**Background**

Builders of small assembly and packing machines pick parts out of places where a gripper cannot back away after letting go. The fingers have to swing right out of the path, so that the next part can pass between them. We need a two-finger angular air gripper that opens to 180° for these builders, who fit their own jaws. We are a machine shop that turns and mills metal. We cannot nitride, and our pipe taps are parallel only.

**Goals**

- Each finger swings from upright to 90° outward, and closes slightly past upright.
- Gripping moment of 1.61 N m on each finger at 0.5 MPa.
- Holds a 0.55 kg workpiece.
- 30 cycles a minute.
- Works from 0.15 to 0.7 MPa, driven both ways by the host's 5/2 valve with filtered air.
- Jaw seats return to the same closed place within 0.3 mm.
- 1,500 a year.

**Constraints**

- Body no larger than 65 × 50 mm in plan. The whole gripper, with its fingers swinging, stays within 110 mm wide, 60 mm deep and 110 mm high. Fittings are not counted.
- Mass up to 1.1 kg without jaws.
- Survives one finger meeting the work alone at 0.7 MPa.
- Base: 34 H9 recess, 4 mm deep, and two M6 threads on one diagonal of a 45 × 30 mm rectangle.
- Broad faces: M6 threads 42 mm apart, 29 mm above the base, usable from both sides.
- One narrow face: two M6 threads 24 mm apart, 21 mm above the base. The other takes two R 1/8 fittings.
- Two switch grooves on each broad face, 22 mm apart: 5 mm mouth, 6.5 mm inside, 5.5 mm deep.
- Jaw seat on each finger: channel 23 mm wide and 2 mm deep, with two M6 threads 20 mm apart and 7 mm deep.

The designer's answer:

**What the fingers have to do**

1. **Two load cases.** In normal use both fingers share the thrust. At a jaw seat 30 mm from the pivot, 1.61 N m gives 1.61 / 0.03 = 53.7 N. With a friction of 0.2, two jaws hold 2 × 0.2 × 53.7 = 21 N against the 5.4 N weight of the workpiece. Longer jaws use up this margin. The second case is one finger meeting the work alone at 0.7 MPa. It takes the whole thrust, and it sizes the gears, keys and bearings.

**Getting 90° a side from one piston**

2. **One rack between two pinions.** A rack toothed on both sides turns the fingers in opposite senses, in step, with the same lever at every angle. The alternative is a crank pin in a cross slot, swinging 45° each side of square. On the same 15.7 mm stroke its lever falls to 7.85 mm at the ends. That gives 201 N × 7.85 mm = 1.58 N m before friction, which is too little.

3. **32 mm bore, 10 mm pitch radius.** The area of 804 mm² gives 402 N at 0.5 MPa, so each finger gets 201 N × 10 mm = 2.01 N m before friction.
   - A 25 mm bore gives 245 N and needs a pitch radius of 13.1 mm even without friction. Two such gears beside the rack measure 64 mm before any wall, and the body may be 65 mm.
   - A 40 mm bore is wider than the 34 mm recess through which the cylinder is bored.

4. **Module 1, 20 teeth.** The rack is a 13.93 mm round bar with flats 12 mm apart and pitch lines 10 mm apart. Its round sides shorten the teeth to 9.7 mm at the pitch line. With one finger loaded, 563 / (9.7 × 1 × 0.32) = 181 MPa of bending in the pinion tooth. Rack and pinions are 16MnCr5 with a case 0.3 mm deep, since the shop cannot nitride. A tooth 1.52 mm thick keeps 0.9 mm of tough core.

**Where to stop the air**

5. **Seal the shafts, not the rack.** A seal round a plain 13.93 mm rod would take 152 mm² from the closing side and leave 326 N. The two fingers need 2 × 1.61 / 0.01 = 322 N, so only 4 N would be left for friction. The air is therefore let along the rack's flats into the gear room, and the whole piston works both ways. Each shaft end gets a brass cover with one O-ring outside and one inside. The inner ring is squeezed by only a tenth, because the shaft turns in it.

6. **Stack at each shaft end.** From the gear outward come a step in the body, the cover, a 6802 bearing (15 × 24 × 5 mm), a retaining ring and the arm. Only the outer ring is pressed, and it stops on the cover, so no fitting force passes through the balls. Air pushes each cover outward with 0.7 × π/4 × (24² − 15.5²) = 185 N. What the press fit doesn't hold passes through bearing and ring into the shaft, where the two ends cancel. With one finger loaded and the work midway along the shaft, a bearing sees at most (599 + 187) / 2 = 393 N, from tooth and jaw forces.

**A body that the fingers can swing round**

7. **One closed body.** Cylinder and rack guide are bored from the base, and the guide ends blind, so the top has no joint to seal. The body is extruded 6063-T6, 58 × 45 mm, and the four switch grooves come with the bar. The cylinder wall is 2.8 mm at the grooves and 2.45 mm beside the M6 through holes, so 0.7 × 16 / 2.45 = 4.6 MPa.

8. **Narrow head with bevelled corners.** Above 47 mm the body is milled to 32.9 mm thick, which leaves 1.05 mm between cheek and arm for the 1 mm retaining ring. The underside of the finger passes 23 mm from its pivot. A square head corner would stand 26.1 mm out and be struck. Bevels 10 mm wide and 4.2 mm high bring it to 22.65 mm.

**Fingers that go on last**

9. **Two arms and a bridge.** A one-piece U cannot go on: its 15 mm bores will not pass the 22 mm gear, nor spring over the shaft ends. Each finger is therefore two C45 arms, 8 mm thick, and a C45 bridge.
   - A 5 mm key drives each arm. With one finger loaded, 2.81 N m / 7.5 mm = 375 N on 2.4 × 8 mm is 20 MPa. A set screw takes up the key's play.
   - Tongues in grooves carry the sideways force between arm and bridge.
   - Four M4 × 12 screws hold the bridge. The arm's thread starts 3 mm down, so each screw stretches over 5.7 mm and keeps its preload.

**Stops and air**

10. **Ends of travel.** Opening ends on a 2 mm nitrile bumper between piston and cylinder end. Notches in it let closing air past while it is seated. Closing ends on the work, or when the bridges touch at 2.7° past upright.

11. **Ports and switches.** The lower port opens and the upper one shuts. Both are parallel Rp 1/8, which takes R 1/8 fittings, and each ends in a 1.5 mm orifice that throttles the swing. A magnet ring on the piston works the switches. There is no wiring inside. The arms stand over the upper ends of the grooves, so switches slide in from the base before mounting.

**Making**

- Body: sawn from extrusion, milled and bored in five set-ups, hard anodised.
- Piston and cap: turned 6061-T6, hard anodised.
- Rack and pinion shafts: turned, milled, toothed, case hardened, then ground between centres. The shafts are nickel plated.
- Covers: turned brass, with both grooves and the bore in one chucking.
- Arms and bridges: milled from flat bar and nickel plated. The arms' keyways are broached.
- Keys: sawn from drawn key steel.
- Bumper and label: die cut.
- Bought: bearings, O-rings, piston seal, magnet, retaining rings and screws.

**Assembly and service**

1. Put bumper, O-ring and piston on the rack and bolt them with thread locker. Fit seal and magnet.
2. Fit the covers and bearings on the far side.
3. Push the greased piston group to the open stop and turn the rack's flats square to the cheek.
4. Slide in both shafts with their key seats toward the crown. Fit the near covers, the bearings and all four rings.
5. Fit the cap and its ring.
6. Fit arms, keys, bridges and screws. Open the fingers, so that the set screws face up, and lock them.
7. Test for leaks at 0.7 MPa and for full travel at 0.15 MPa, then stick on the label.

For service, with rings and arms off, the shaft's collar pushes cover and bearing out together.

**Check against the brief**

| Target | Verdict |
|---|---|
| 90° a side, past upright when closed | Met: 90° and 2.7° |
| 1.61 N m at 0.5 MPa | To be tested: 2.01 before friction, about 1.8 after an estimated 43 N of seal drag |
| 0.55 kg workpiece | To be tested with jaws at 0.5 MPa: 21 N of hold against 5.4 N. Missed at 0.15 MPa: (121 − 43) / 2 × 10 / 30 × 0.4 = 5.2 N. Below 0.5 MPa the builders' jaws must therefore reach under the workpiece and carry it by their shape, which ties each pair to one kind of part. The builders must still be asked whether they can work with that |
| 30 cycles a minute | To be tested with jaws, with the bumper's life |
| 0.15 to 0.7 MPa | To be tested: 121 N at the low end, against an estimated 80 N of drag after a rest |
| Return within 0.3 mm | To be tested: the 0.1 mm backlash at the teeth is 0.1 × 30 / 10 = 0.3 mm at the jaw seats, and only the air holds it to one side |
| Body 65 × 50 mm | Met: 58 × 45 mm |
| Swing 110 × 60 × 110 mm | Met: about 99 × 51 × 96 mm |
| 1.1 kg | Met: 0.91 kg |
| One finger alone at 0.7 MPa | To be tested: teeth see 181 MPa of about 430 and keys 20 MPa of about 340, but the rack leans on its guide with 563 × tan 20° = 205 N |
| Host, switch and jaw interfaces | Met: recess 34 × 4 mm; M6 threads at 45 × 30, 42 and 24 mm; grooves 22 mm apart, 5 and 6.5 mm wide, 5.5 mm deep; jaw channel 23 × 2 mm with M6 threads 20 mm apart and 7 mm deep. The label comes off if the host bolts to its face |
| 1,500 a year | Not shown: the machine hours, and who does the toothing, broaching, hardening, grinding, anodising and plating, must be settled before release |

One more need is missed, and I don't accept it: the grip is lost when the air fails, and the workpiece drops. Before release, the upper port must get a pilot-operated check valve with a hand vent, to trap the closing air. Still to be worked out is which valve fits under the open finger, which lies only 48 − 38 = 10 mm above the port's axis. Tests must show that it releases the air at 0.15 MPa and how long the seals hold it. The model doesn't have this valve yet.

One weak spot stays open: the rack runs in the anodised bore without a bush, and one-sided gripping wears it. If a wear run at 0.7 MPa shows too much play, the guide must be bored out for a bush.

Weak spots that I accept:
- The body is 2 mm thick beside the bearings, 1.5 mm at the mouths of their seats, 1.2 mm between the upper port's thread and an M6 thread, and 0.9 mm between a switch groove and the cap's ring groove.
- A bridge counterbore leaves 0.35 mm to the end face, and 0.2 mm at its mouth.

design.py (build123d, millimetres) builds the pieces and their assembly, and ends with product, the parts list, where each made piece names the folder of its shop programs. Its other words: bodies: what moves as one, the first standing still; joins: how the copies of a body hold; joints: a tree, each at 0 in the pose drawn; flexible: thin and springy; stops: copies that meet at the end of a range; couples: gears, screws, belts and cables; order: each copy with the way it comes from, and how far; show: about six seconds of the product at work; stands: false if it is held, hung or bolted down; mounted: what a wall, door or bench holds; yearly: how many are made in a year; spec: the ratings, loads, sizes and flows of such a product; drives: what moves each axis; tools: tool points with their payload.

FILE: design.py
"""Two-finger 180 degree angular air gripper: one 32 mm piston, a double rack and two pinions."""
from math import acos, cos, pi, radians, sin, tan

from build123d import *


EDGE = 0.3  # edge break and lead-in of seats
RAMP_ANGLE = 20  # ISO 3601-2 lead-in for a seal; each mouth is wider than its seal as fitted
RAMP_TAPER = 2 * tan(radians(RAMP_ANGLE))  # on the diameter, for each mm of length
DRILL_POINT, CENTRE_ANGLE = 140, 60
SINK = 0.6  # a tapped hole's mouth is this much wider than its thread

# Threads: major diameter, pitch, tap drill
M4 = (4, 0.7, 3.3)
M5 = (5, 0.8, 4.2)
M6 = (6, 1, 5.1)
PORT = (9.728, 0.907, 8.6)  # ISO 7-1 size 1/8 for R 1/8 fittings; parallel Rp for the taper Rc

# Body
BODY_W, BODY_T, BODY_H = 58, 45, 83.5
BLOCK_H = 47
HEAD_T = 32.9
BEVEL_W, BEVEL_H = 10, 4.2
PROFILE_R = 0.3
PIVOT_X, PIVOT_Z = 15, 61.5
SLOT_X, SLOT_MOUTH, SLOT_DEPTH = 11, 5, 5.5  # grooves for cylinder switches
SLOT_W, SLOT_H = 6.5, 4.3
FACE_HOLE_X, FACE_HOLE_Z, FACE_THREAD = 21, 29, 12
SIDE_HOLE_Y, SIDE_HOLE_Z, SIDE_THREAD, SIDE_DRILL = 12, 21, 10, 13
BASE_HOLE_X, BASE_HOLE_Y, BASE_THREAD, BASE_DRILL = 22.5, 15, 12, 15  # on one diagonal
PORT_Y, OPEN_PORT_Z, SHUT_PORT_Z = 10, 13, 38
PORTS = [(PORT_Y, OPEN_PORT_Z), (-PORT_Y, SHUT_PORT_Z)]
PORT_THREAD, PORT_DRILL, PORT_SINK = 8, 10.5, 1
ORIFICE_D, ORIFICE_DEPTH = 1.5, 18  # throttles the swing
LABEL_W, LABEL_H, LABEL_T, LABEL_R, LABEL_Z = 12, 25, 0.1, 0.5, 22.5

# Cylinder and cap seat
BORE_D, BORE_TOP, BORE_RAMP = 32, 40.5, 2
RECESS_D, RECESS_DEPTH = 34, 4  # H9 location for the host
CAP_RING_T, CAP_RING_GROOVE_D, CAP_RING_GROOVE_W = 1.5, 35.7, 1.6  # DIN 472 34 x 1.5
CAP_RING_BACK, CAP_RING_LUG, CAP_RING_EYE, CAP_RING_GAP = 3.3, 5.4, 2.5, 7
CAP_SEAT_TOP = 6.6
GUIDE_D, GUIDE_TOP = 14, 81  # reamed rack guide
GUIDE_DRILL_D, GUIDE_DRILL_TOP = 13.8, 81.5
GUIDE_MOUTH = 17  # reaches over the bumper's notches

# O-rings, NBR 70, fitted with lithium soap seal grease
CORD, GLAND_W = 1.5, 2
GLAND_DEPTH, TURNING_GLAND_DEPTH = 1.2, 1.35  # a still ring is squeezed by a fifth, one on a turning shaft by a tenth
CAP_ORING, COVER_ORING, SHAFT_ORING = 29, 21.5, 15.5
LAND_D = SHAFT_ORING  # the shaft's seal land: its ring isn't stretched, and passes clear of key seat and ring groove

# Cap
CAP_Z = RECESS_DEPTH + CAP_RING_T
CAP_PLAY = 0.1
CAP_FLANGE_D, CAP_FLANGE_H = RECESS_D - CAP_PLAY, 1
CAP_PLUG_D, CAP_PLUG_TOP = BORE_D - CAP_PLAY, 5.9
CAP_GLAND_D, CAP_GLAND_Z = BORE_D - 2 * GLAND_DEPTH, CAP_SEAT_TOP + BORE_RAMP - CAP_Z  # beyond the ramp
CAP_NOSE_D, CAP_H = 29, 6.4
CAP_WELL_D, CAP_WELL_DEPTH = 16, 3

# Gearing
MODULE, TEETH, PRESSURE_ANGLE = 1, 20, 20
BACKLASH = 0.05  # off the pinion's teeth and off the rack's
CASE_DEPTH = 0.3  # hard skin of the teeth, a fifth of their thickness
ADDENDUM, DEDENDUM, ROOT_R = MODULE, 1.25 * MODULE, 0.3 * MODULE
PITCH_R, TOOTH_PITCH = MODULE * TEETH / 2, pi * MODULE
GEAR_D, GEAR_W, GEAR_CHAMFER = 2 * (PITCH_R + ADDENDUM), 12, 0.8
OPEN_ANGLE, SHUT_ANGLE = 90, -2.7  # the bumper lands; the fingers touch
MM_PER_DEGREE = radians(PITCH_R)
OPEN_STROKE, SHUT_STROKE = OPEN_ANGLE * MM_PER_DEGREE, SHUT_ANGLE * MM_PER_DEGREE

# Cross bores, bearings and seal covers
BEARING_BORE, BEARING_D, BEARING_W = 15, 24, 5  # 6802 ZZ C3
INNER_RING_D, SHIELD_BORE, SHIELD_D, SHIELD_STEP = 17.9, 18.3, 21.8, 0.1
BEARING_SINK = 0.05  # under the cheek, so that the retaining ring always finds its groove
BEARING_Y = HEAD_T / 2 - BEARING_SINK - BEARING_W
SEAT_D = BEARING_D - 0.015  # N7: only the outer ring is pressed, and it stops on the cover, which stands on the step
SEAT_RAMP = 1.3
GEAR_ROOM_D = 22.5
COVER_D, COVER_BORE, COVER_W = 23.94, LAND_D + 0.2, 4.2
COVER_Y = BEARING_Y - COVER_W
COVER_GLAND_Z = 1
COVER_GLAND_D, SHAFT_GLAND_D = BEARING_D - 2 * GLAND_DEPTH, LAND_D + 2 * TURNING_GLAND_DEPTH
COVER_RELIEF_D, COVER_RELIEF = 21, 0.2  # the cover touches the outer ring only

# Fingers
FINGER_W, FINGER_T, FINGER_REACH = 27, 51, 32
ARM_T, ARM_REACH = 8, 23
ARM_Y = (FINGER_T - ARM_T) / 2
GROOVE_W, GROOVE_DEPTH = 8, 1.2
GROOVE_L, GROOVE_R = 11, 2.75
TONGUE_W, TONGUE_H = GROOVE_W - 0.1, 1
BRIDGE_H = FINGER_REACH - ARM_REACH
CHANNEL_W, CHANNEL_DEPTH = 23, 2
BRIDGE_FLOOR = BRIDGE_H - CHANNEL_DEPTH
JAW_HOLE_Y = 10
SCREW_X, SCREW_HOLE_D, COUNTERBORE_D, COUNTERBORE_DEPTH, COUNTERBORE_EDGE = 7.5, 4.3, 7.3, 4.3, 0.15
ARM_THREAD, ARM_DRILL = 11, 13.5
ARM_RELIEF = 3  # plain hole above the thread: a bridge screw stretches over 1.4 diameters and keeps its preload
KEY_W, KEY_SEAT_DEPTH, KEYWAY_DEPTH = 5, 3, 2.3  # DIN 6885 for a 15 mm shaft
KEY_X = BEARING_BORE / 2 - KEY_SEAT_DEPTH
KEYWAY_X = BEARING_BORE / 2 + KEYWAY_DEPTH

# Pinion shaft
JOURNAL_D = BEARING_BORE - 0.01  # g6: the inner ring slides on, so no fitting force passes through the balls
SHAFT_END_D = BEARING_BORE - 0.03
COLLAR_D, COLLAR_Y = 17, 7  # stops on the far cover when the shaft is put in
LAND_Y, JOURNAL_RAMP = 10.4, 0.3
JOURNAL_Y = LAND_Y + (LAND_D - JOURNAL_D) / RAMP_TAPER
SHAFT_RING_T, SHAFT_GROOVE_D, SHAFT_GROOVE_W = 1, 14.3, 1.1  # DIN 471 15 x 1
SHAFT_RING_BACK, SHAFT_RING_LUG, SHAFT_RING_EYE, SHAFT_RING_GAP = 2.2, 3.6, 1.7, 2
SHAFT_END_Y = FINGER_T / 2 - ARM_T
SHAFT_GROOVE_Y = SHAFT_END_Y - SHAFT_GROOVE_W
KEY_SEAT_L = ARM_T + KEY_W / 2
CENTRE_SINK = 0.3  # tapped centre holes M5
CENTRE_THREAD, CENTRE_DRILL = 6, 8.5

# Piston, from its cap side up
PISTON_D, PISTON_END_D, PISTON_H = 31.3, 30, 10  # clear of the bore when the rack cocks in its guide
PISTON_CORE_D = 24
MAGNET_D, MAGNET_H, MAGNET_SPLIT = 31, 3, 0.5
MAGNET_GROOVE_Z, MAGNET_GROOVE_W = 1.2, 3.2
SEAL_GROOVE_Z, SEAL_GROOVE_W = 5.5, 3.3
SEAL_LOBE, SEAL_SQUEEZE = 3, 0.25
BOLT_HOLE_D, BOLT_WELL_D, BOLT_WELL_DEPTH = 5.3, 10, 4  # the rest of the bolt's head has room in the cap's well
SOCKET_D, SOCKET_DEPTH, SOCKET_RAMP = 11, 3.5, 1
BOLT_ORING, BOLT_CORD = 9, 1  # shuts the way through the bolt's hole
BOLT_GLAND_D, BOLT_GLAND_W = 9.4, 1.4  # a step on the rack's neck, which the socket closes on the other two sides
BUMPER_D, BUMPER_T = 26, 2  # 90 Shore A
NOTCHES, NOTCH_W, NOTCH_ROOT_D = 4, 3, 14  # closing air passes the seated bumper into the rack guide
PISTON_Z = BORE_TOP - OPEN_STROKE - BUMPER_T - PISTON_H

# Rack
RACK_D = GUIDE_D - 0.07
RACK_PITCH_X = PIVOT_X - PITCH_R
RACK_FLAT_X = RACK_PITCH_X + ADDENDUM  # the flats let the gear room breathe
RACK_Z = PISTON_Z + PISTON_H - SOCKET_DEPTH
RACK_L = PIVOT_Z + TOOTH_PITCH - RACK_Z
RACK_GAPS = 9
NECK_D, NECK_L = SOCKET_D - 0.04, SOCKET_DEPTH + BUMPER_T
RACK_THREAD, RACK_DRILL = 11, 13.5
RACK_RAMP = 1  # the tip meets its guide with a slope
RACK_CENTRE_D, RACK_CENTRE_MOUTH, RACK_CENTRE_DEPTH = 1.6, 3.35, 3.4  # DIN 332 A, for grinding between centres

# Screws: thread, length, head diameter, key size
BRIDGE_SCREW = (4, 12, 7, 3)
PISTON_BOLT = (5, 12, 8.5, 4)
SET_SCREW_L, SET_SCREW_KEY = 4, 2

# Ratings
RATED_BAR, MOST_BAR, CYCLES_A_MINUTE = 5, 7, 30
NEWTONS_A_BAR = pi * BORE_D**2 / 40
GRIP_MOMENT = 1.61  # N m a finger at the rated pressure

UP = (Align.CENTER, Align.CENTER, Align.MIN)
DOWN = (Align.CENTER, Align.CENTER, Align.MAX)


def cone_height(d, angle=DRILL_POINT):
    return d / 2 / tan(radians(angle / 2))


def half_section(*corners):
    """Half the section of a round shape about Z, through (diameter, z) corners."""
    with BuildSketch(Plane.XZ) as section:
        Polygon(*[(d / 2, z) for d, z in corners], align=None)
    return section.sketch


def band(inner_d, outer_d, z, width):
    """The section of a ring or groove about Z."""
    return half_section((inner_d, z), (outer_d, z), (outer_d, z + width), (inner_d, z + width))


def rims(builder, *circles):
    """The round edges about Z at these (diameter, z)."""
    return [edge for edge in builder.edges().filter_by(GeomType.CIRCLE)
            if any(abs(2 * edge.radius - d) < 1e-4 and (edge.arc_center - Vector(0, 0, z)).length < 1e-4 for d, z in circles)]


def tapped_hole(thread, thread_depth, drill_depth, sink=SINK, angle=90):
    """The room of a countersunk, tapped hole that runs down from the origin."""
    major, _, core = thread
    with BuildPart() as hole:
        revolve(half_section((0, 0), (major + sink, 0), (major, -cone_height(sink, angle)), (major, -thread_depth),
                             (core, -thread_depth), (core, -drill_depth), (0, -drill_depth - cone_height(core))), Axis.Z)
    return hole.part


def drilled_hole(d, depth):
    """The room of a plain hole that runs down from the origin and ends in the drill's point."""
    with BuildPart() as hole:
        revolve(half_section((0, 0), (d, 0), (d, -depth), (0, -depth - cone_height(d))), Axis.Z)
    return hole.part


def mouth(at, outward):
    return Plane(origin=at, z_dir=outward).location


def body_profile():
    """The extruded section, with its four switch grooves."""
    with BuildSketch() as profile:
        Rectangle(BODY_W, BODY_T)
        with GridLocations(2 * SLOT_X, BODY_T - SLOT_DEPTH, 2, 2):
            Rectangle(SLOT_MOUTH, SLOT_DEPTH, mode=Mode.SUBTRACT)
        with GridLocations(2 * SLOT_X, BODY_T - 2 * SLOT_DEPTH + SLOT_H, 2, 2):
            Rectangle(SLOT_W, SLOT_H, mode=Mode.SUBTRACT)
        fillet(profile.vertices(), PROFILE_R)
    return profile.sketch


def cross_bore():
    """The room of one shaft: the gear between two stepped seats for cover and bearing."""
    cheek = HEAD_T / 2
    seat = [(GEAR_ROOM_D, COVER_Y), (SEAT_D, COVER_Y), (SEAT_D, cheek - SEAT_RAMP), (SEAT_D + SEAT_RAMP * RAMP_TAPER, cheek), (0, cheek)]
    with BuildPart() as room:
        revolve(half_section(*[(d, -z) for d, z in reversed(seat)], *seat), Axis.Z)
    return room.part


def make_body():
    shaft_room = cross_bore()
    face_hole = tapped_hole(M6, FACE_THREAD, BODY_T / 2)
    side_hole = tapped_hole(M6, SIDE_THREAD, SIDE_DRILL)
    base_hole = tapped_hole(M6, BASE_THREAD, BASE_DRILL)
    port = tapped_hole(PORT, PORT_THREAD, PORT_DRILL, PORT_SINK)
    with BuildPart() as body:
        extrude(body_profile(), BODY_H)
        # Cheeks of the head, over chamfered shoulders
        with BuildSketch(Plane.YZ):
            Polygon((HEAD_T / 2, BLOCK_H), (BODY_T / 2 - EDGE, BLOCK_H), (BODY_T / 2, BLOCK_H - EDGE), (BODY_T / 2, BODY_H),
                    (HEAD_T / 2, BODY_H), align=None)
            mirror(about=Plane.YZ)
        extrude(amount=BODY_W / 2, both=True, mode=Mode.SUBTRACT)
        # Bevels that the bridges swing over
        with BuildSketch(Plane.XZ):
            Polygon((BODY_W / 2 - BEVEL_W, BODY_H), (BODY_W / 2, BODY_H - BEVEL_H), (BODY_W / 2, BODY_H), align=None)
            mirror(about=Plane.YZ)
        extrude(amount=BODY_T / 2, both=True, mode=Mode.SUBTRACT)
        # Cap seat, cylinder, rack guide and ring groove
        revolve(half_section(
            (0, 0), (RECESS_D + 2 * EDGE, 0), (RECESS_D, EDGE), (RECESS_D, CAP_SEAT_TOP),
            (BORE_D + BORE_RAMP * RAMP_TAPER, CAP_SEAT_TOP), (BORE_D, CAP_SEAT_TOP + BORE_RAMP), (BORE_D, BORE_TOP),
            (GUIDE_MOUTH, BORE_TOP), (GUIDE_D, BORE_TOP + (GUIDE_MOUTH - GUIDE_D) / 2), (GUIDE_D, GUIDE_TOP),
            (GUIDE_DRILL_D, GUIDE_TOP), (GUIDE_DRILL_D, GUIDE_DRILL_TOP), (0, GUIDE_DRILL_TOP)), Axis.Z, mode=Mode.SUBTRACT)
        revolve(band(BORE_D, CAP_RING_GROOVE_D, RECESS_DEPTH, CAP_RING_GROOVE_W), Axis.Z, mode=Mode.SUBTRACT)
        with Locations(*[mouth((s * PIVOT_X, 0, PIVOT_Z), (0, 1, 0)) for s in (-1, 1)]):
            add(shaft_room, mode=Mode.SUBTRACT)
        # Mounting threads
        with Locations(*[mouth((x, s * BODY_T / 2, FACE_HOLE_Z), (0, s, 0)) for x in (-FACE_HOLE_X, FACE_HOLE_X) for s in (-1, 1)]):
            add(face_hole, mode=Mode.SUBTRACT)
        with Locations(*[mouth((BODY_W / 2, s * SIDE_HOLE_Y, SIDE_HOLE_Z), (1, 0, 0)) for s in (-1, 1)]):
            add(side_hole, mode=Mode.SUBTRACT)
        with Locations(*[mouth((s * BASE_HOLE_X, s * BASE_HOLE_Y, 0), (0, 0, -1)) for s in (-1, 1)]):
            add(base_hole, mode=Mode.SUBTRACT)
        # Air ports
        with Locations(*[mouth((-BODY_W / 2, y, z), (-1, 0, 0)) for y, z in PORTS]):
            add(port, mode=Mode.SUBTRACT)
            Cylinder(ORIFICE_D / 2, ORIFICE_DEPTH, align=DOWN, mode=Mode.SUBTRACT)
    return body.part


def make_cap():
    with BuildPart() as cap:
        Cylinder(CAP_FLANGE_D / 2, CAP_FLANGE_H, align=UP)
        Cylinder(CAP_PLUG_D / 2, CAP_PLUG_TOP, align=UP)
        Cylinder(CAP_NOSE_D / 2, CAP_H, align=UP)
        revolve(band(CAP_GLAND_D, BORE_D, CAP_GLAND_Z, GLAND_W), Axis.Z, mode=Mode.SUBTRACT)
        with Locations((0, 0, CAP_H)):
            Hole(CAP_WELL_D / 2, CAP_WELL_DEPTH)
        chamfer(rims(cap, (CAP_FLANGE_D, 0), (CAP_PLUG_D, CAP_PLUG_TOP), (CAP_NOSE_D, CAP_H), (CAP_WELL_D, CAP_H)), EDGE)
    return cap.part


def make_piston():
    with BuildPart() as piston:
        revolve(half_section(
            (0, 0), (PISTON_END_D, 0), (PISTON_END_D, MAGNET_GROOVE_Z), (PISTON_D, MAGNET_GROOVE_Z),
            (PISTON_D, PISTON_H), (0, PISTON_H)), Axis.Z)
        revolve(band(PISTON_CORE_D, BORE_D, MAGNET_GROOVE_Z, MAGNET_GROOVE_W), Axis.Z, mode=Mode.SUBTRACT)
        revolve(band(PISTON_CORE_D, BORE_D, SEAL_GROOVE_Z, SEAL_GROOVE_W), Axis.Z, mode=Mode.SUBTRACT)
        with Locations(mouth((0, 0, 0), (0, 0, -1))):
            CounterBoreHole(BOLT_HOLE_D / 2, BOLT_WELL_D / 2, BOLT_WELL_DEPTH)
        # Socket for the rack's neck and its O-ring
        revolve(half_section(
            (0, PISTON_H - SOCKET_DEPTH), (SOCKET_D, PISTON_H - SOCKET_DEPTH), (SOCKET_D, PISTON_H - SOCKET_RAMP),
            (SOCKET_D + SOCKET_RAMP * RAMP_TAPER, PISTON_H), (0, PISTON_H)), Axis.Z, mode=Mode.SUBTRACT)
        chamfer(rims(piston, (PISTON_END_D, 0), (BOLT_WELL_D, 0), (PISTON_D, PISTON_H)), EDGE)
    return piston.part


def make_rack():
    slope = tan(radians(PRESSURE_ANGLE))
    half_gap = TOOTH_PITCH / 4 + BACKLASH / 2
    root_x, root_half = RACK_PITCH_X - DEDENDUM, half_gap - DEDENDUM * slope
    tip_half = half_gap + ADDENDUM * slope
    with BuildPart() as rack:
        revolve(half_section(
            (0, 0), (BOLT_GLAND_D, 0), (BOLT_GLAND_D, BOLT_GLAND_W), (NECK_D, BOLT_GLAND_W), (NECK_D, NECK_L), (RACK_D, NECK_L),
            (RACK_D, RACK_L - RACK_RAMP), (RACK_D - RACK_RAMP * RAMP_TAPER, RACK_L), (0, RACK_L)), Axis.Z)
        chamfer(rims(rack, (BOLT_GLAND_D, 0)), EDGE)
        with GridLocations(2 * RACK_FLAT_X + RACK_D, 0, 2, 1):
            Box(RACK_D, RACK_D, RACK_L, align=UP, mode=Mode.SUBTRACT)
        with BuildSketch(Plane.XZ):
            with Locations(*[(0, RACK_L - k * TOOTH_PITCH) for k in range(RACK_GAPS)]):
                Polygon((root_x, -root_half), (RACK_FLAT_X, -tip_half), (RACK_FLAT_X, tip_half), (root_x, root_half), align=None)
            mirror(about=Plane.YZ)
        extrude(amount=RACK_D, both=True, mode=Mode.SUBTRACT)
        # A centre at each end
        add(tapped_hole(M5, RACK_THREAD, RACK_DRILL, angle=CENTRE_ANGLE), rotation=(180, 0, 0), mode=Mode.SUBTRACT)
        with Locations((0, 0, RACK_L)):
            CounterSinkHole(RACK_CENTRE_D / 2, RACK_CENTRE_MOUTH / 2, RACK_CENTRE_DEPTH, CENTRE_ANGLE)
    return rack.part


def tooth_gap():
    """One involute gap of the pinion, about +X."""
    def involute(angle):
        return tan(angle) - angle

    base_r, root_r, past_tip = PITCH_R * cos(radians(PRESSURE_ANGLE)), PITCH_R - DEDENDUM, GEAR_D / 2 + EDGE
    at_base = (TOOTH_PITCH / 4 + BACKLASH / 2) / PITCH_R - involute(radians(PRESSURE_ANGLE))
    radii = [base_r + (past_tip - base_r) * (k / 6) ** 2 for k in range(7)]
    angles = [at_base + involute(acos(base_r / r)) for r in radii]
    flank = [(r * cos(a), r * sin(a)) for r, a in zip(radii, angles)]
    foot_x, foot_y = root_r * cos(at_base), root_r * sin(at_base)
    with BuildSketch() as gap:
        with BuildLine():
            for s in (-1, 1):
                side = Spline(*[(x, s * y) for x, y in flank])
                Line((foot_x, s * foot_y), side @ 0)
            Line(flank[-1], (flank[-1][0], -flank[-1][1]))
            ThreePointArc((foot_x, -foot_y), (root_r, 0), (foot_x, foot_y))
        make_face()
        fillet(gap.vertices().group_by(Axis.X)[0], ROOT_R)
    return gap.sketch


def make_pinion_shaft():
    end = FINGER_T / 2
    gap = tooth_gap()
    centre = tapped_hole(M5, CENTRE_THREAD, CENTRE_DRILL, CENTRE_SINK, CENTRE_ANGLE)
    half = [(GEAR_D, GEAR_W / 2), (COLLAR_D, GEAR_W / 2), (COLLAR_D, COLLAR_Y), (LAND_D, COLLAR_Y), (LAND_D, LAND_Y),
            (JOURNAL_D, JOURNAL_Y), (JOURNAL_D, SHAFT_GROOVE_Y - JOURNAL_RAMP), (JOURNAL_D - JOURNAL_RAMP * RAMP_TAPER, SHAFT_GROOVE_Y),
            (SHAFT_GROOVE_D, SHAFT_GROOVE_Y), (SHAFT_GROOVE_D, SHAFT_END_Y), (SHAFT_END_D, SHAFT_END_Y), (SHAFT_END_D, end), (0, end)]
    with BuildPart() as shaft:
        revolve(half_section(*[(d, -z) for d, z in reversed(half)], *half), Axis.Z)
        chamfer(rims(shaft, (SHAFT_END_D, -end), (SHAFT_END_D, end)), EDGE)
        chamfer(rims(shaft, (GEAR_D, -GEAR_W / 2), (GEAR_D, GEAR_W / 2)), GEAR_CHAMFER)
        with BuildSketch():
            with PolarLocations(0, TEETH, start_angle=180 / TEETH):
                add(gap)
        extrude(amount=COLLAR_Y, both=True, mode=Mode.SUBTRACT)
        # Both key seats lie in line with one tooth
        with BuildSketch(Plane.YZ.offset(KEY_X)):
            with Locations((0, -end), (0, end)):
                SlotOverall(2 * KEY_SEAT_L, KEY_W, rotation=90)
        extrude(amount=KEY_W, mode=Mode.SUBTRACT)
        with Locations(*[mouth((0, 0, s * end), (0, 0, s)) for s in (-1, 1)]):
            add(centre, mode=Mode.SUBTRACT)
    return shaft.part


def make_seal_cover():
    with BuildPart() as cover:
        revolve(band(COVER_BORE, COVER_D, 0, COVER_W), Axis.Z)
        revolve(band(COVER_GLAND_D, BEARING_D, COVER_GLAND_Z, GLAND_W), Axis.Z, mode=Mode.SUBTRACT)
        revolve(band(BEARING_BORE, SHAFT_GLAND_D, COVER_GLAND_Z, GLAND_W), Axis.Z, mode=Mode.SUBTRACT)
        with Locations((0, 0, COVER_W)):
            Hole(COVER_RELIEF_D / 2, COVER_RELIEF)
        chamfer(rims(cover, (COVER_D, 0), (COVER_BORE, 0)), EDGE)
    return cover.part


def make_finger_arm():
    screw_hole = tapped_hole(M4, ARM_THREAD, ARM_DRILL)
    relief = drilled_hole(SCREW_HOLE_D, ARM_RELIEF)
    screw_mouths = [mouth((s * SCREW_X, ARM_REACH, 0), (0, 1, 0)) for s in (-1, 1)]
    with BuildPart() as arm:
        with BuildSketch():
            Circle(FINGER_W / 2)
            Rectangle(FINGER_W, ARM_REACH, align=(Align.CENTER, Align.MIN))
        extrude(amount=ARM_T / 2, both=True)
        Hole(BEARING_BORE / 2)
        chamfer([edge for face in arm.faces().filter_by(Axis.Z) for edge in face.edges() if edge.center().Y < ARM_REACH - EDGE], EDGE)
        with Locations((0, ARM_REACH + TONGUE_H / 2)):
            Box(TONGUE_W, TONGUE_H, ARM_T)
        chamfer(arm.edges().filter_by(Axis.Z).group_by(Axis.Y)[-1], EDGE)
        with Locations((KEYWAY_X / 2, 0)):
            Box(KEYWAY_X, KEY_W, ARM_T, mode=Mode.SUBTRACT)
        # Two relieved threads for the bridge, and one over the key for the set screw
        with Locations(*screw_mouths, mouth((FINGER_W / 2, 0, 0), (1, 0, 0))):
            add(screw_hole, mode=Mode.SUBTRACT)
        with Locations(*screw_mouths):
            add(relief, mode=Mode.SUBTRACT)
    return arm.part


def make_finger_bridge():
    with BuildPart() as bridge:
        with BuildSketch() as plan:
            Rectangle(FINGER_W, FINGER_T)
            chamfer(plan.vertices(), EDGE)
        extrude(amount=BRIDGE_H)
        chamfer([edge for face in bridge.faces().filter_by(Axis.Z) for edge in face.edges()], EDGE)
        # Channel that locates the user's jaw
        with BuildSketch(Plane.XZ):
            wall = [(CHANNEL_W / 2, BRIDGE_FLOOR), (CHANNEL_W / 2, BRIDGE_H - EDGE), (CHANNEL_W / 2 + EDGE, BRIDGE_H)]
            Polygon(*wall, *[(-x, z) for x, z in reversed(wall)], align=None)
        extrude(amount=FINGER_T / 2, both=True, mode=Mode.SUBTRACT)
        # Grooves for the arms' tongues
        with BuildSketch():
            with GridLocations(0, FINGER_T, 1, 2):
                RectangleRounded(GROOVE_W, 2 * GROOVE_L, GROOVE_R)
        extrude(amount=GROOVE_DEPTH, mode=Mode.SUBTRACT)
        with Locations((0, 0, BRIDGE_FLOOR)):
            with GridLocations(2 * SCREW_X, 2 * ARM_Y, 2, 2):
                CounterBoreHole(SCREW_HOLE_D / 2, COUNTERBORE_D / 2, COUNTERBORE_DEPTH)
                Cone(COUNTERBORE_D / 2, COUNTERBORE_D / 2 + COUNTERBORE_EDGE, COUNTERBORE_EDGE, align=DOWN, mode=Mode.SUBTRACT)
            with GridLocations(0, 2 * JAW_HOLE_Y, 1, 2):
                CounterSinkHole(M6[0] / 2, (M6[0] + SINK) / 2, counter_sink_angle=90)
    return bridge.part


def make_key():
    with BuildPart() as key:
        Box(KEY_W, KEY_W, ARM_T)
    return key.part


def make_bumper():
    with BuildPart() as bumper:
        Cylinder(BUMPER_D / 2, BUMPER_T, align=UP)
        Hole(SOCKET_D / 2)
        with BuildSketch():
            with PolarLocations(BUMPER_D / 2, NOTCHES):
                SlotOverall(BUMPER_D - NOTCH_ROOT_D, NOTCH_W)
        extrude(amount=BUMPER_T, mode=Mode.SUBTRACT)
    return bumper.part


def make_label():
    with BuildPart() as label:
        with BuildSketch():
            RectangleRounded(LABEL_W, LABEL_H, LABEL_R)
        extrude(amount=LABEL_T)
    return label.part


def make_magnet():
    with BuildPart() as magnet:
        revolve(band(PISTON_CORE_D, MAGNET_D, 0, MAGNET_H), Axis.Z)
        with Locations((MAGNET_D / 2, 0)):
            Box(MAGNET_D, MAGNET_SPLIT, MAGNET_H, align=UP, mode=Mode.SUBTRACT)
    return magnet.part


def make_piston_seal():
    inset = SEAL_LOBE / 2 - SEAL_SQUEEZE
    with BuildPart() as seal:
        with BuildSketch(Plane.XZ):
            with Locations((PISTON_CORE_D / 2 + inset, 0), (BORE_D / 2 - inset, 0)):
                Circle(SEAL_LOBE / 2)
        revolve(axis=Axis.Z)
    return seal.part


def make_o_ring(bore, cord=CORD):
    with BuildPart() as ring:
        Torus((bore + cord) / 2, cord / 2)
    return ring.part


def make_bearing_inner():
    with BuildPart() as ring:
        revolve(band(BEARING_BORE, INNER_RING_D, 0, BEARING_W), Axis.Z)
        chamfer(rims(ring, (BEARING_BORE, 0), (BEARING_BORE, BEARING_W)), EDGE)
    return ring.part


def make_bearing_outer():
    # Outer ring, balls and shields are one solid
    with BuildPart() as ring:
        revolve(band(SHIELD_BORE, BEARING_D, 0, BEARING_W), Axis.Z)
        with Locations((0, 0, 0), (0, 0, BEARING_W)):
            Cylinder(SHIELD_D / 2, 2 * SHIELD_STEP, mode=Mode.SUBTRACT)
        chamfer(rims(ring, (BEARING_D, 0), (BEARING_D, BEARING_W)), EDGE)
    return ring.part


def make_shaft_ring():
    seat_r, taper = SHAFT_GROOVE_D / 2, SHAFT_RING_BACK / 5
    eye_r, eye_y = seat_r + SHAFT_RING_LUG / 2 - EDGE, (SHAFT_RING_GAP + SHAFT_RING_LUG) / 2
    eyes = [(-(eye_r**2 - eye_y**2) ** 0.5, s * eye_y) for s in (-1, 1)]
    with BuildPart() as ring:
        with BuildSketch():
            with Locations((taper, 0)):
                Circle(seat_r + SHAFT_RING_BACK - taper)
            with Locations((-seat_r, 0)):
                Rectangle(seat_r, 2 * eye_y, mode=Mode.SUBTRACT)
            with Locations(*eyes):
                Circle(SHAFT_RING_LUG / 2)
                Circle(SHAFT_RING_EYE / 2, mode=Mode.SUBTRACT)
            Circle(seat_r, mode=Mode.SUBTRACT)
        extrude(amount=SHAFT_RING_T)
    return ring.part


def make_cap_ring():
    seat_r, taper = CAP_RING_GROOVE_D / 2, CAP_RING_BACK / 5
    eye_r, eye_y = seat_r - CAP_RING_LUG / 2 + EDGE, (CAP_RING_GAP + CAP_RING_LUG) / 2
    eyes = [((eye_r**2 - eye_y**2) ** 0.5, s * eye_y) for s in (-1, 1)]
    with BuildPart() as ring:
        with BuildSketch():
            Circle(seat_r)
            with Locations((taper, 0)):
                Circle(seat_r - CAP_RING_BACK + taper, mode=Mode.SUBTRACT)
            with Locations((seat_r, 0)):
                Rectangle(seat_r, 2 * eye_y, mode=Mode.SUBTRACT)
            with Locations(*eyes):
                Circle(CAP_RING_LUG / 2)
                Circle(CAP_RING_EYE / 2, mode=Mode.SUBTRACT)
            Circle(seat_r, mode=Mode.INTERSECT)
        extrude(amount=CAP_RING_T)
    return ring.part


def make_cap_screw(d, length, head_d, key):
    with BuildPart() as screw:
        Cylinder(head_d / 2, d, align=UP)
        Cylinder(d / 2, length, align=DOWN)
        chamfer(rims(screw, (head_d, d), (d, -length)), d / 10)
        with BuildSketch(Plane.XY.offset(d)):
            RegularPolygon(key / 2, 6, major_radius=False)
        extrude(amount=-0.55 * d, mode=Mode.SUBTRACT)
    return screw.part


def make_set_screw():
    d = M4[0]
    with BuildPart() as screw:
        Cylinder(d / 2, SET_SCREW_L, align=DOWN)
        chamfer(rims(screw, (d, -SET_SCREW_L)), d / 8)
        with BuildSketch():
            RegularPolygon(SET_SCREW_KEY / 2, 6, major_radius=False)
        extrude(amount=-0.4 * d, mode=Mode.SUBTRACT)
    return screw.part


def copies(name, *numbers):
    return [f"{name}-{n}" for n in numbers]


if __name__ == "__main__":
    # Each pivot's +X points at the rack; each shaft end's +Z points out of the head
    pivots = [Location((-PIVOT_X, 0, PIVOT_Z)), Location((PIVOT_X, 0, PIVOT_Z), (0, 0, 180))]
    ends = [pivot * Rot(tilt, 0, 0) for pivot in pivots for tilt in (90, -90)]
    arms = [pivot * Location((0, y, 0), (90, 0, 0)) for pivot in pivots for y in (-ARM_Y, ARM_Y)]
    screws = [pivot * Pos(x, y, ARM_REACH + BRIDGE_FLOOR - COUNTERBORE_DEPTH)
              for pivot in pivots for y in (-ARM_Y, ARM_Y) for x in (-SCREW_X, SCREW_X)]
    gland = Pos(0, 0, COVER_Y + COVER_GLAND_Z + GLAND_W / 2)

    shaft, cover, arm, bridge, key = make_pinion_shaft(), make_seal_cover(), make_finger_arm(), make_finger_bridge(), make_key()
    inner, outer, shaft_ring = make_bearing_inner(), make_bearing_outer(), make_shaft_ring()
    cover_o_ring, shaft_o_ring = make_o_ring(COVER_ORING), make_o_ring(SHAFT_ORING)
    bridge_screw, set_screw = make_cap_screw(*BRIDGE_SCREW), make_set_screw()

    assembly = Compound(children=[
        Location() * make_body(),  # Body-1
        Location((0, -BODY_T / 2, LABEL_Z), (90, 0, 0)) * make_label(),  # Label-1
        Location((0, 0, CAP_Z)) * make_cap(),  # Cap-1
        Location((0, 0, CAP_Z + CAP_GLAND_Z + GLAND_W / 2)) * make_o_ring(CAP_ORING),  # Cap O-ring-1
        Location((0, 0, RECESS_DEPTH)) * make_cap_ring(),  # Cap retaining ring-1
        Location((0, 0, PISTON_Z)) * make_piston(),  # Piston-1
        Location((0, 0, PISTON_Z + MAGNET_GROOVE_Z)) * make_magnet(),  # Magnet-1
        Location((0, 0, PISTON_Z + SEAL_GROOVE_Z + SEAL_GROOVE_W / 2)) * make_piston_seal(),  # Piston seal-1
        Location((0, 0, PISTON_Z + BOLT_WELL_DEPTH), (180, 0, 0)) * make_cap_screw(*PISTON_BOLT),  # Piston bolt-1
        Location((0, 0, PISTON_Z + PISTON_H)) * make_bumper(),  # Bumper-1
        Location((0, 0, RACK_Z + BOLT_GLAND_W / 2)) * make_o_ring(BOLT_ORING, BOLT_CORD),  # Bolt O-ring-1
        Location((0, 0, RACK_Z)) * make_rack(),  # Rack-1
        *[pivot * Rot(90, 0, 0) * shaft for pivot in pivots],  # Pinion shaft
        *[end * Pos(0, 0, COVER_Y) * cover for end in ends],  # Seal cover
        *[end * gland * cover_o_ring for end in ends],  # Cover O-ring
        *[end * gland * shaft_o_ring for end in ends],  # Shaft O-ring
        *[end * Pos(0, 0, BEARING_Y) * outer for end in ends],  # Bearing outer
        *[end * Pos(0, 0, BEARING_Y) * inner for end in ends],  # Bearing inner
        *[end * Pos(0, 0, HEAD_T / 2) * shaft_ring for end in ends],  # Shaft retaining ring
        *[place * arm for place in arms],  # Finger arm
        *[place * Pos(KEY_X + KEY_W / 2, 0, 0) * key for place in arms],  # Key
        *[place * Location((KEY_X + KEY_W + SET_SCREW_L, 0, 0), (0, 90, 0)) * set_screw for place in arms],  # Set screw
        *[pivot * Pos(0, 0, ARM_REACH) * bridge for pivot in pivots],  # Finger bridge
        *[place * bridge_screw for place in screws],  # Bridge screw
    ])

# Shaft ends 1 to 4: the shaft that each belongs to, and the way that it points
SHAFT_ENDS = {1: (1, [0, -1, 0]), 2: (1, [0, 1, 0]), 3: (2, [0, 1, 0]), 4: (2, [0, -1, 0])}
ABOVE, BELOW = [0, 0, 1], [0, 0, -1]
JAW_SEAT_Z = PIVOT_Z + ARM_REACH + BRIDGE_FLOOR


def finger(n):
    """All that turns with pinion shaft n."""
    at_each_end = ["Bearing inner", "Shaft retaining ring", "Finger arm", "Key", "Set screw"]
    return [f"Pinion shaft-{n}", f"Finger bridge-{n}", *copies("Bridge screw", *range(4 * n - 3, 4 * n + 1)),
            *[copy for name in at_each_end for copy in copies(name, 2 * n - 1, 2 * n)]]


def cover_and_bearing(n):
    """The steps that close the cross bore at shaft end n."""
    way = SHAFT_ENDS[n][1]
    return [{"group": f"cover {n}", "steps": [
                {"put": [f"Seal cover-{n}"]},
                {"put": [f"Shaft O-ring-{n}"], "from": way, "travel": 8},  # its groove packed with seal grease
                {"put": [f"Cover O-ring-{n}"], "from": way, "travel": 8}]},
            {"put": [f"@cover {n}"], "from": way, "travel": 25},
            {"put": [f"Bearing outer-{n}", f"Bearing inner-{n}"], "from": way, "travel": 20}]  # pressed home by the outer ring, the other cheek on an anvil


product = {
    "name": "180 degree angular pneumatic gripper, 32 mm bore",
    "yearly": 1500,
    "pieces": {
        "Body": {"folder": "body", "material": "aluminium 6063-T6", "finish": "anodised aluminium"},
        "Cap": {"folder": "cap", "material": "aluminium 6061-T6", "finish": "anodised aluminium"},
        "Piston": {"folder": "piston", "material": "aluminium 6061-T6", "finish": "anodised aluminium"},
        "Rack": {"folder": "rack", "material": "case-hardening steel 16MnCr5", "finish": "steel"},
        "Pinion shaft": {"folder": "pinion_shaft", "material": "case-hardening steel 16MnCr5", "finish": "nickel"},
        "Seal cover": {"folder": "seal_cover", "material": "brass C360", "finish": "brass"},
        "Finger arm": {"folder": "finger_arm", "material": "steel C45", "finish": "nickel"},
        "Finger bridge": {"folder": "finger_bridge", "material": "steel C45", "finish": "nickel"},
        "Key": {"folder": "key", "material": "steel C45", "finish": "steel"},
        "Bumper": {"folder": "bumper", "material": "rubber NBR", "finish": "#d9a441 plastic"},
        "Label": {"folder": "label", "material": "PET", "finish": "white plastic"},
        "Magnet": {"bought": "split rubber magnet ring 31 x 24 x 3, magnetised axially", "material": "rubber NBR", "finish": "#4a3b35 plastic", "grams": 3.3},  # ferrite in nitrile
        "Piston seal": {"bought": "two-lobe pneumatic piston seal NBR 32 x 24 x 3", "material": "rubber NBR", "finish": "black rubber", "grams": 1},
        "Cap O-ring": {"bought": f"ORING {CAP_ORING}x{CORD}", "material": "rubber NBR"},
        "Cover O-ring": {"bought": f"ORING {COVER_ORING}x{CORD}", "material": "rubber NBR"},
        "Shaft O-ring": {"bought": f"ORING {SHAFT_ORING}x{CORD}", "material": "rubber NBR"},
        "Bolt O-ring": {"bought": f"ORING {BOLT_ORING}x{BOLT_CORD}", "material": "rubber NBR"},
        "Bearing outer": {"bought": "BEARING 6802"},  # ordered shielded, with C3 clearance
        "Bearing inner": {"bought": "BEARING 6802"},
        "Cap retaining ring": {"bought": "circlip DIN 472 34 x 1.5", "material": "spring steel", "finish": "blackened steel", "grams": 3.3, "flexible": True},
        "Shaft retaining ring": {"bought": "circlip DIN 471 15 x 1", "material": "spring steel", "finish": "blackened steel", "grams": 0.7, "flexible": True},
        "Piston bolt": {"bought": "ISO4762 M5x12", "material": "stainless steel 304", "finish": "stainless steel"},
        "Bridge screw": {"bought": "ISO4762 M4x12", "finish": "nickel"},
        "Set screw": {"bought": "ISO4026 M4x4", "finish": "blackened steel"},
    },
    "bodies": {
        "body": ["Body-1"],
        "piston": ["Piston-1", "Rack-1", "Piston bolt-1", "Bolt O-ring-1", "Piston seal-1", "Magnet-1", "Bumper-1"],
        "left finger": finger(1),
        "right finger": finger(2),
    },
    "joins": [
        ["Label-1", "Body-1", "glue"],  # its own adhesive
        *[[f"Bearing outer-{n}", "Body-1", "press"] for n in SHAFT_ENDS],
    ],
    "joints": [
        {"name": "piston", "type": "slide", "on": "body", "moves": "piston", "at": [0, 0, RACK_Z], "axis": ABOVE, "range": [SHUT_STROKE, OPEN_STROKE]},
        {"name": "left finger", "type": "hinge", "on": "body", "moves": "left finger", "at": [-PIVOT_X, 0, PIVOT_Z], "axis": [0, -1, 0], "range": [SHUT_ANGLE, OPEN_ANGLE]},
        {"name": "right finger", "type": "hinge", "on": "body", "moves": "right finger", "at": [PIVOT_X, 0, PIVOT_Z], "axis": [0, 1, 0], "range": [SHUT_ANGLE, OPEN_ANGLE]},
    ],
    "couples": [
        {"follows": "left finger", "drive": "piston", "ratio": 1 / MM_PER_DEGREE, "between": ["Pinion shaft-1", "Rack-1"]},
        {"follows": "right finger", "drive": "piston", "ratio": 1 / MM_PER_DEGREE, "between": ["Pinion shaft-2", "Rack-1"]},
    ],
    "stops": [
        {"joint": "piston", "at": OPEN_STROKE, "between": ["Bumper-1", "Body-1"]},
        {"joint": "piston", "at": SHUT_STROKE, "between": ["Finger bridge-1", "Finger bridge-2"]},
    ],
    # Supply: air at 1.5 to 7 bar from the host's 5/2 valve; the lower port opens, the upper one shuts. Nothing inside is electric.
    # Rated and peak are the thrust at 5 and 7 bar before seal friction, and speed is the mean at 30 cycles a minute
    "drives": [{"joint": "piston", "by": ["Body-1", "Piston-1"], "rated": round(RATED_BAR * NEWTONS_A_BAR), "peak": int(MOST_BAR * NEWTONS_A_BAR),
                "speed": round(2 * (OPEN_STROKE - SHUT_STROKE) * CYCLES_A_MINUTE / 60), "brake": False}],
    "tools": [{"on": "Finger bridge-1", "at": [-PIVOT_X, 0, JAW_SEAT_Z], "payload_kg": 0.55},
              {"on": "Finger bridge-2", "at": [PIVOT_X, 0, JAW_SEAT_Z], "payload_kg": 0.55}],
    "order": [
        {"put": ["Body-1"]},
        {"group": "piston and rack", "steps": [
            {"put": ["Rack-1"]},
            {"put": ["Bumper-1"], "from": BELOW, "travel": 10},
            {"put": ["Bolt O-ring-1"], "from": BELOW, "travel": 10},
            {"put": ["Piston-1"], "from": BELOW, "travel": 10},
            {"put": ["Piston bolt-1"], "from": BELOW, "travel": 25},  # with thread locker
            # Seals are stretched or folded into their grooves, and the split magnet and the retaining rings are sprung in
            {"put": ["Piston seal-1"], "from": ABOVE, "travel": 55},
            {"put": ["Magnet-1"], "from": BELOW, "travel": 10}]},
        *cover_and_bearing(2),
        *cover_and_bearing(3),
        # Bore, guide, seals and teeth are greased. A driver in the piston bolt pushes the group to the open stop
        # and turns it until the rack's flats, in view through the open cross bores, stand square to the cheek
        {"put": ["@piston and rack"], "from": BELOW, "travel": 70},
        # Timing, at the open stop: both key seats point at the crown. Each shaft, held by its M5 thread, enters
        # its far bearing before the teeth meet, and stops with its collar on the far cover
        {"put": ["Pinion shaft-1"], "from": [0, -1, 0], "travel": 55},
        {"put": ["Pinion shaft-2"], "from": [0, -1, 0], "travel": 55},
        *cover_and_bearing(1),
        *cover_and_bearing(4),
        # The far rings first; each shaft is drawn back against its far ring to take the near one
        *[{"put": [f"Shaft retaining ring-{n}"], "from": SHAFT_ENDS[n][1], "travel": 15} for n in (2, 3, 1, 4)],
        {"group": "cap", "steps": [{"put": ["Cap-1"]}, {"put": ["Cap O-ring-1"], "from": ABOVE, "travel": 8}]},
        {"put": ["@cap"], "from": BELOW, "travel": 18},
        {"put": ["Cap retaining ring-1"], "from": BELOW, "travel": 10},
        # The set screws are only started here; they are tightened last, with thread locker and the fingers open, when they face up
        *[step for n, (on, way) in SHAFT_ENDS.items() for step in (
            {"group": f"arm {n}", "steps": [
                {"put": [f"Finger arm-{n}"]},
                {"put": [f"Set screw-{n}"], "from": [1 if on == 1 else -1, 0, 0], "travel": 8}]},
            {"put": [f"@arm {n}"], "from": way, "travel": 15},
            {"put": [f"Key-{n}"], "from": way, "travel": 15})],
        {"put": copies("Finger bridge", 1, 2), "from": ABOVE, "travel": 10},
        {"put": copies("Bridge screw", *range(1, 9)), "from": ABOVE, "travel": 20},  # with thread locker
        {"put": ["Label-1"], "from": [0, -1, 0], "travel": 10},
    ],
    "show": [
        {"move": {"piston": OPEN_STROKE}, "seconds": 1.3},  # open clear of the work
        {"move": {"piston": OPEN_STROKE}, "seconds": 0.4},
        {"move": {"piston": SHUT_STROKE}, "seconds": 1.3},  # grip and hold
        {"move": {"piston": SHUT_STROKE}, "seconds": 0.6},
        {"move": {"piston": OPEN_STROKE}, "seconds": 1.2},  # let go
        {"move": {"piston": 0}, "seconds": 1.2},
    ],
    "stands": False,  # in use it is bolted to its host by the M6 threads
    "mounted": ["Body-1"],
    "spec": {
        "size": [BODY_W, FINGER_T, PIVOT_Z + FINGER_REACH],
        "grams": 910,
        # The ports are Rp 1/8, which has the diameter and pitch of G1/8
        "mates": [["Body-1", "G1/8"], ["Body-1", "M6"], ["Finger bridge-1", "M6"], ["Finger bridge-2", "M6"]],
        "work": [{"drive": "piston", "by": "fluid", "out": out, "travel": 92.5, "newtons": 1000 * GRIP_MOMENT, "rated": round(RATED_BAR * NEWTONS_A_BAR)}
                 for out in ("left finger", "right finger")],
        # A finger that meets the work alone takes the piston's whole thrust
        "loads": [{"in": "Body-1", "bar": MOST_BAR},
                  *[{"joint": joint, "newton_metres": MOST_BAR * NEWTONS_A_BAR * PITCH_R / 1000} for joint in ("left finger", "right finger")]],
        "flows": [
            {"of": "air", "bar": MOST_BAR, "in": [PORT_SINK - BODY_W / 2, *PORTS[0]], "out": [0, 0, CAP_Z + CAP_H - CAP_WELL_DEPTH / 2]},
            {"of": "air", "bar": MOST_BAR, "in": [PORT_SINK - BODY_W / 2, *PORTS[1]], "out": [0, BUMPER_D / 2, BORE_TOP - OPEN_STROKE / 2]},
            # Past the seated bumper into the mouth of the rack guide
            {"of": "air", "bar": MOST_BAR, "in": [PORT_SINK - BODY_W / 2, *PORTS[1]], "out": [GUIDE_D / 2, 0, BORE_TOP + 2 * EDGE],
             "open": {"piston": OPEN_STROKE}}],
    },
}
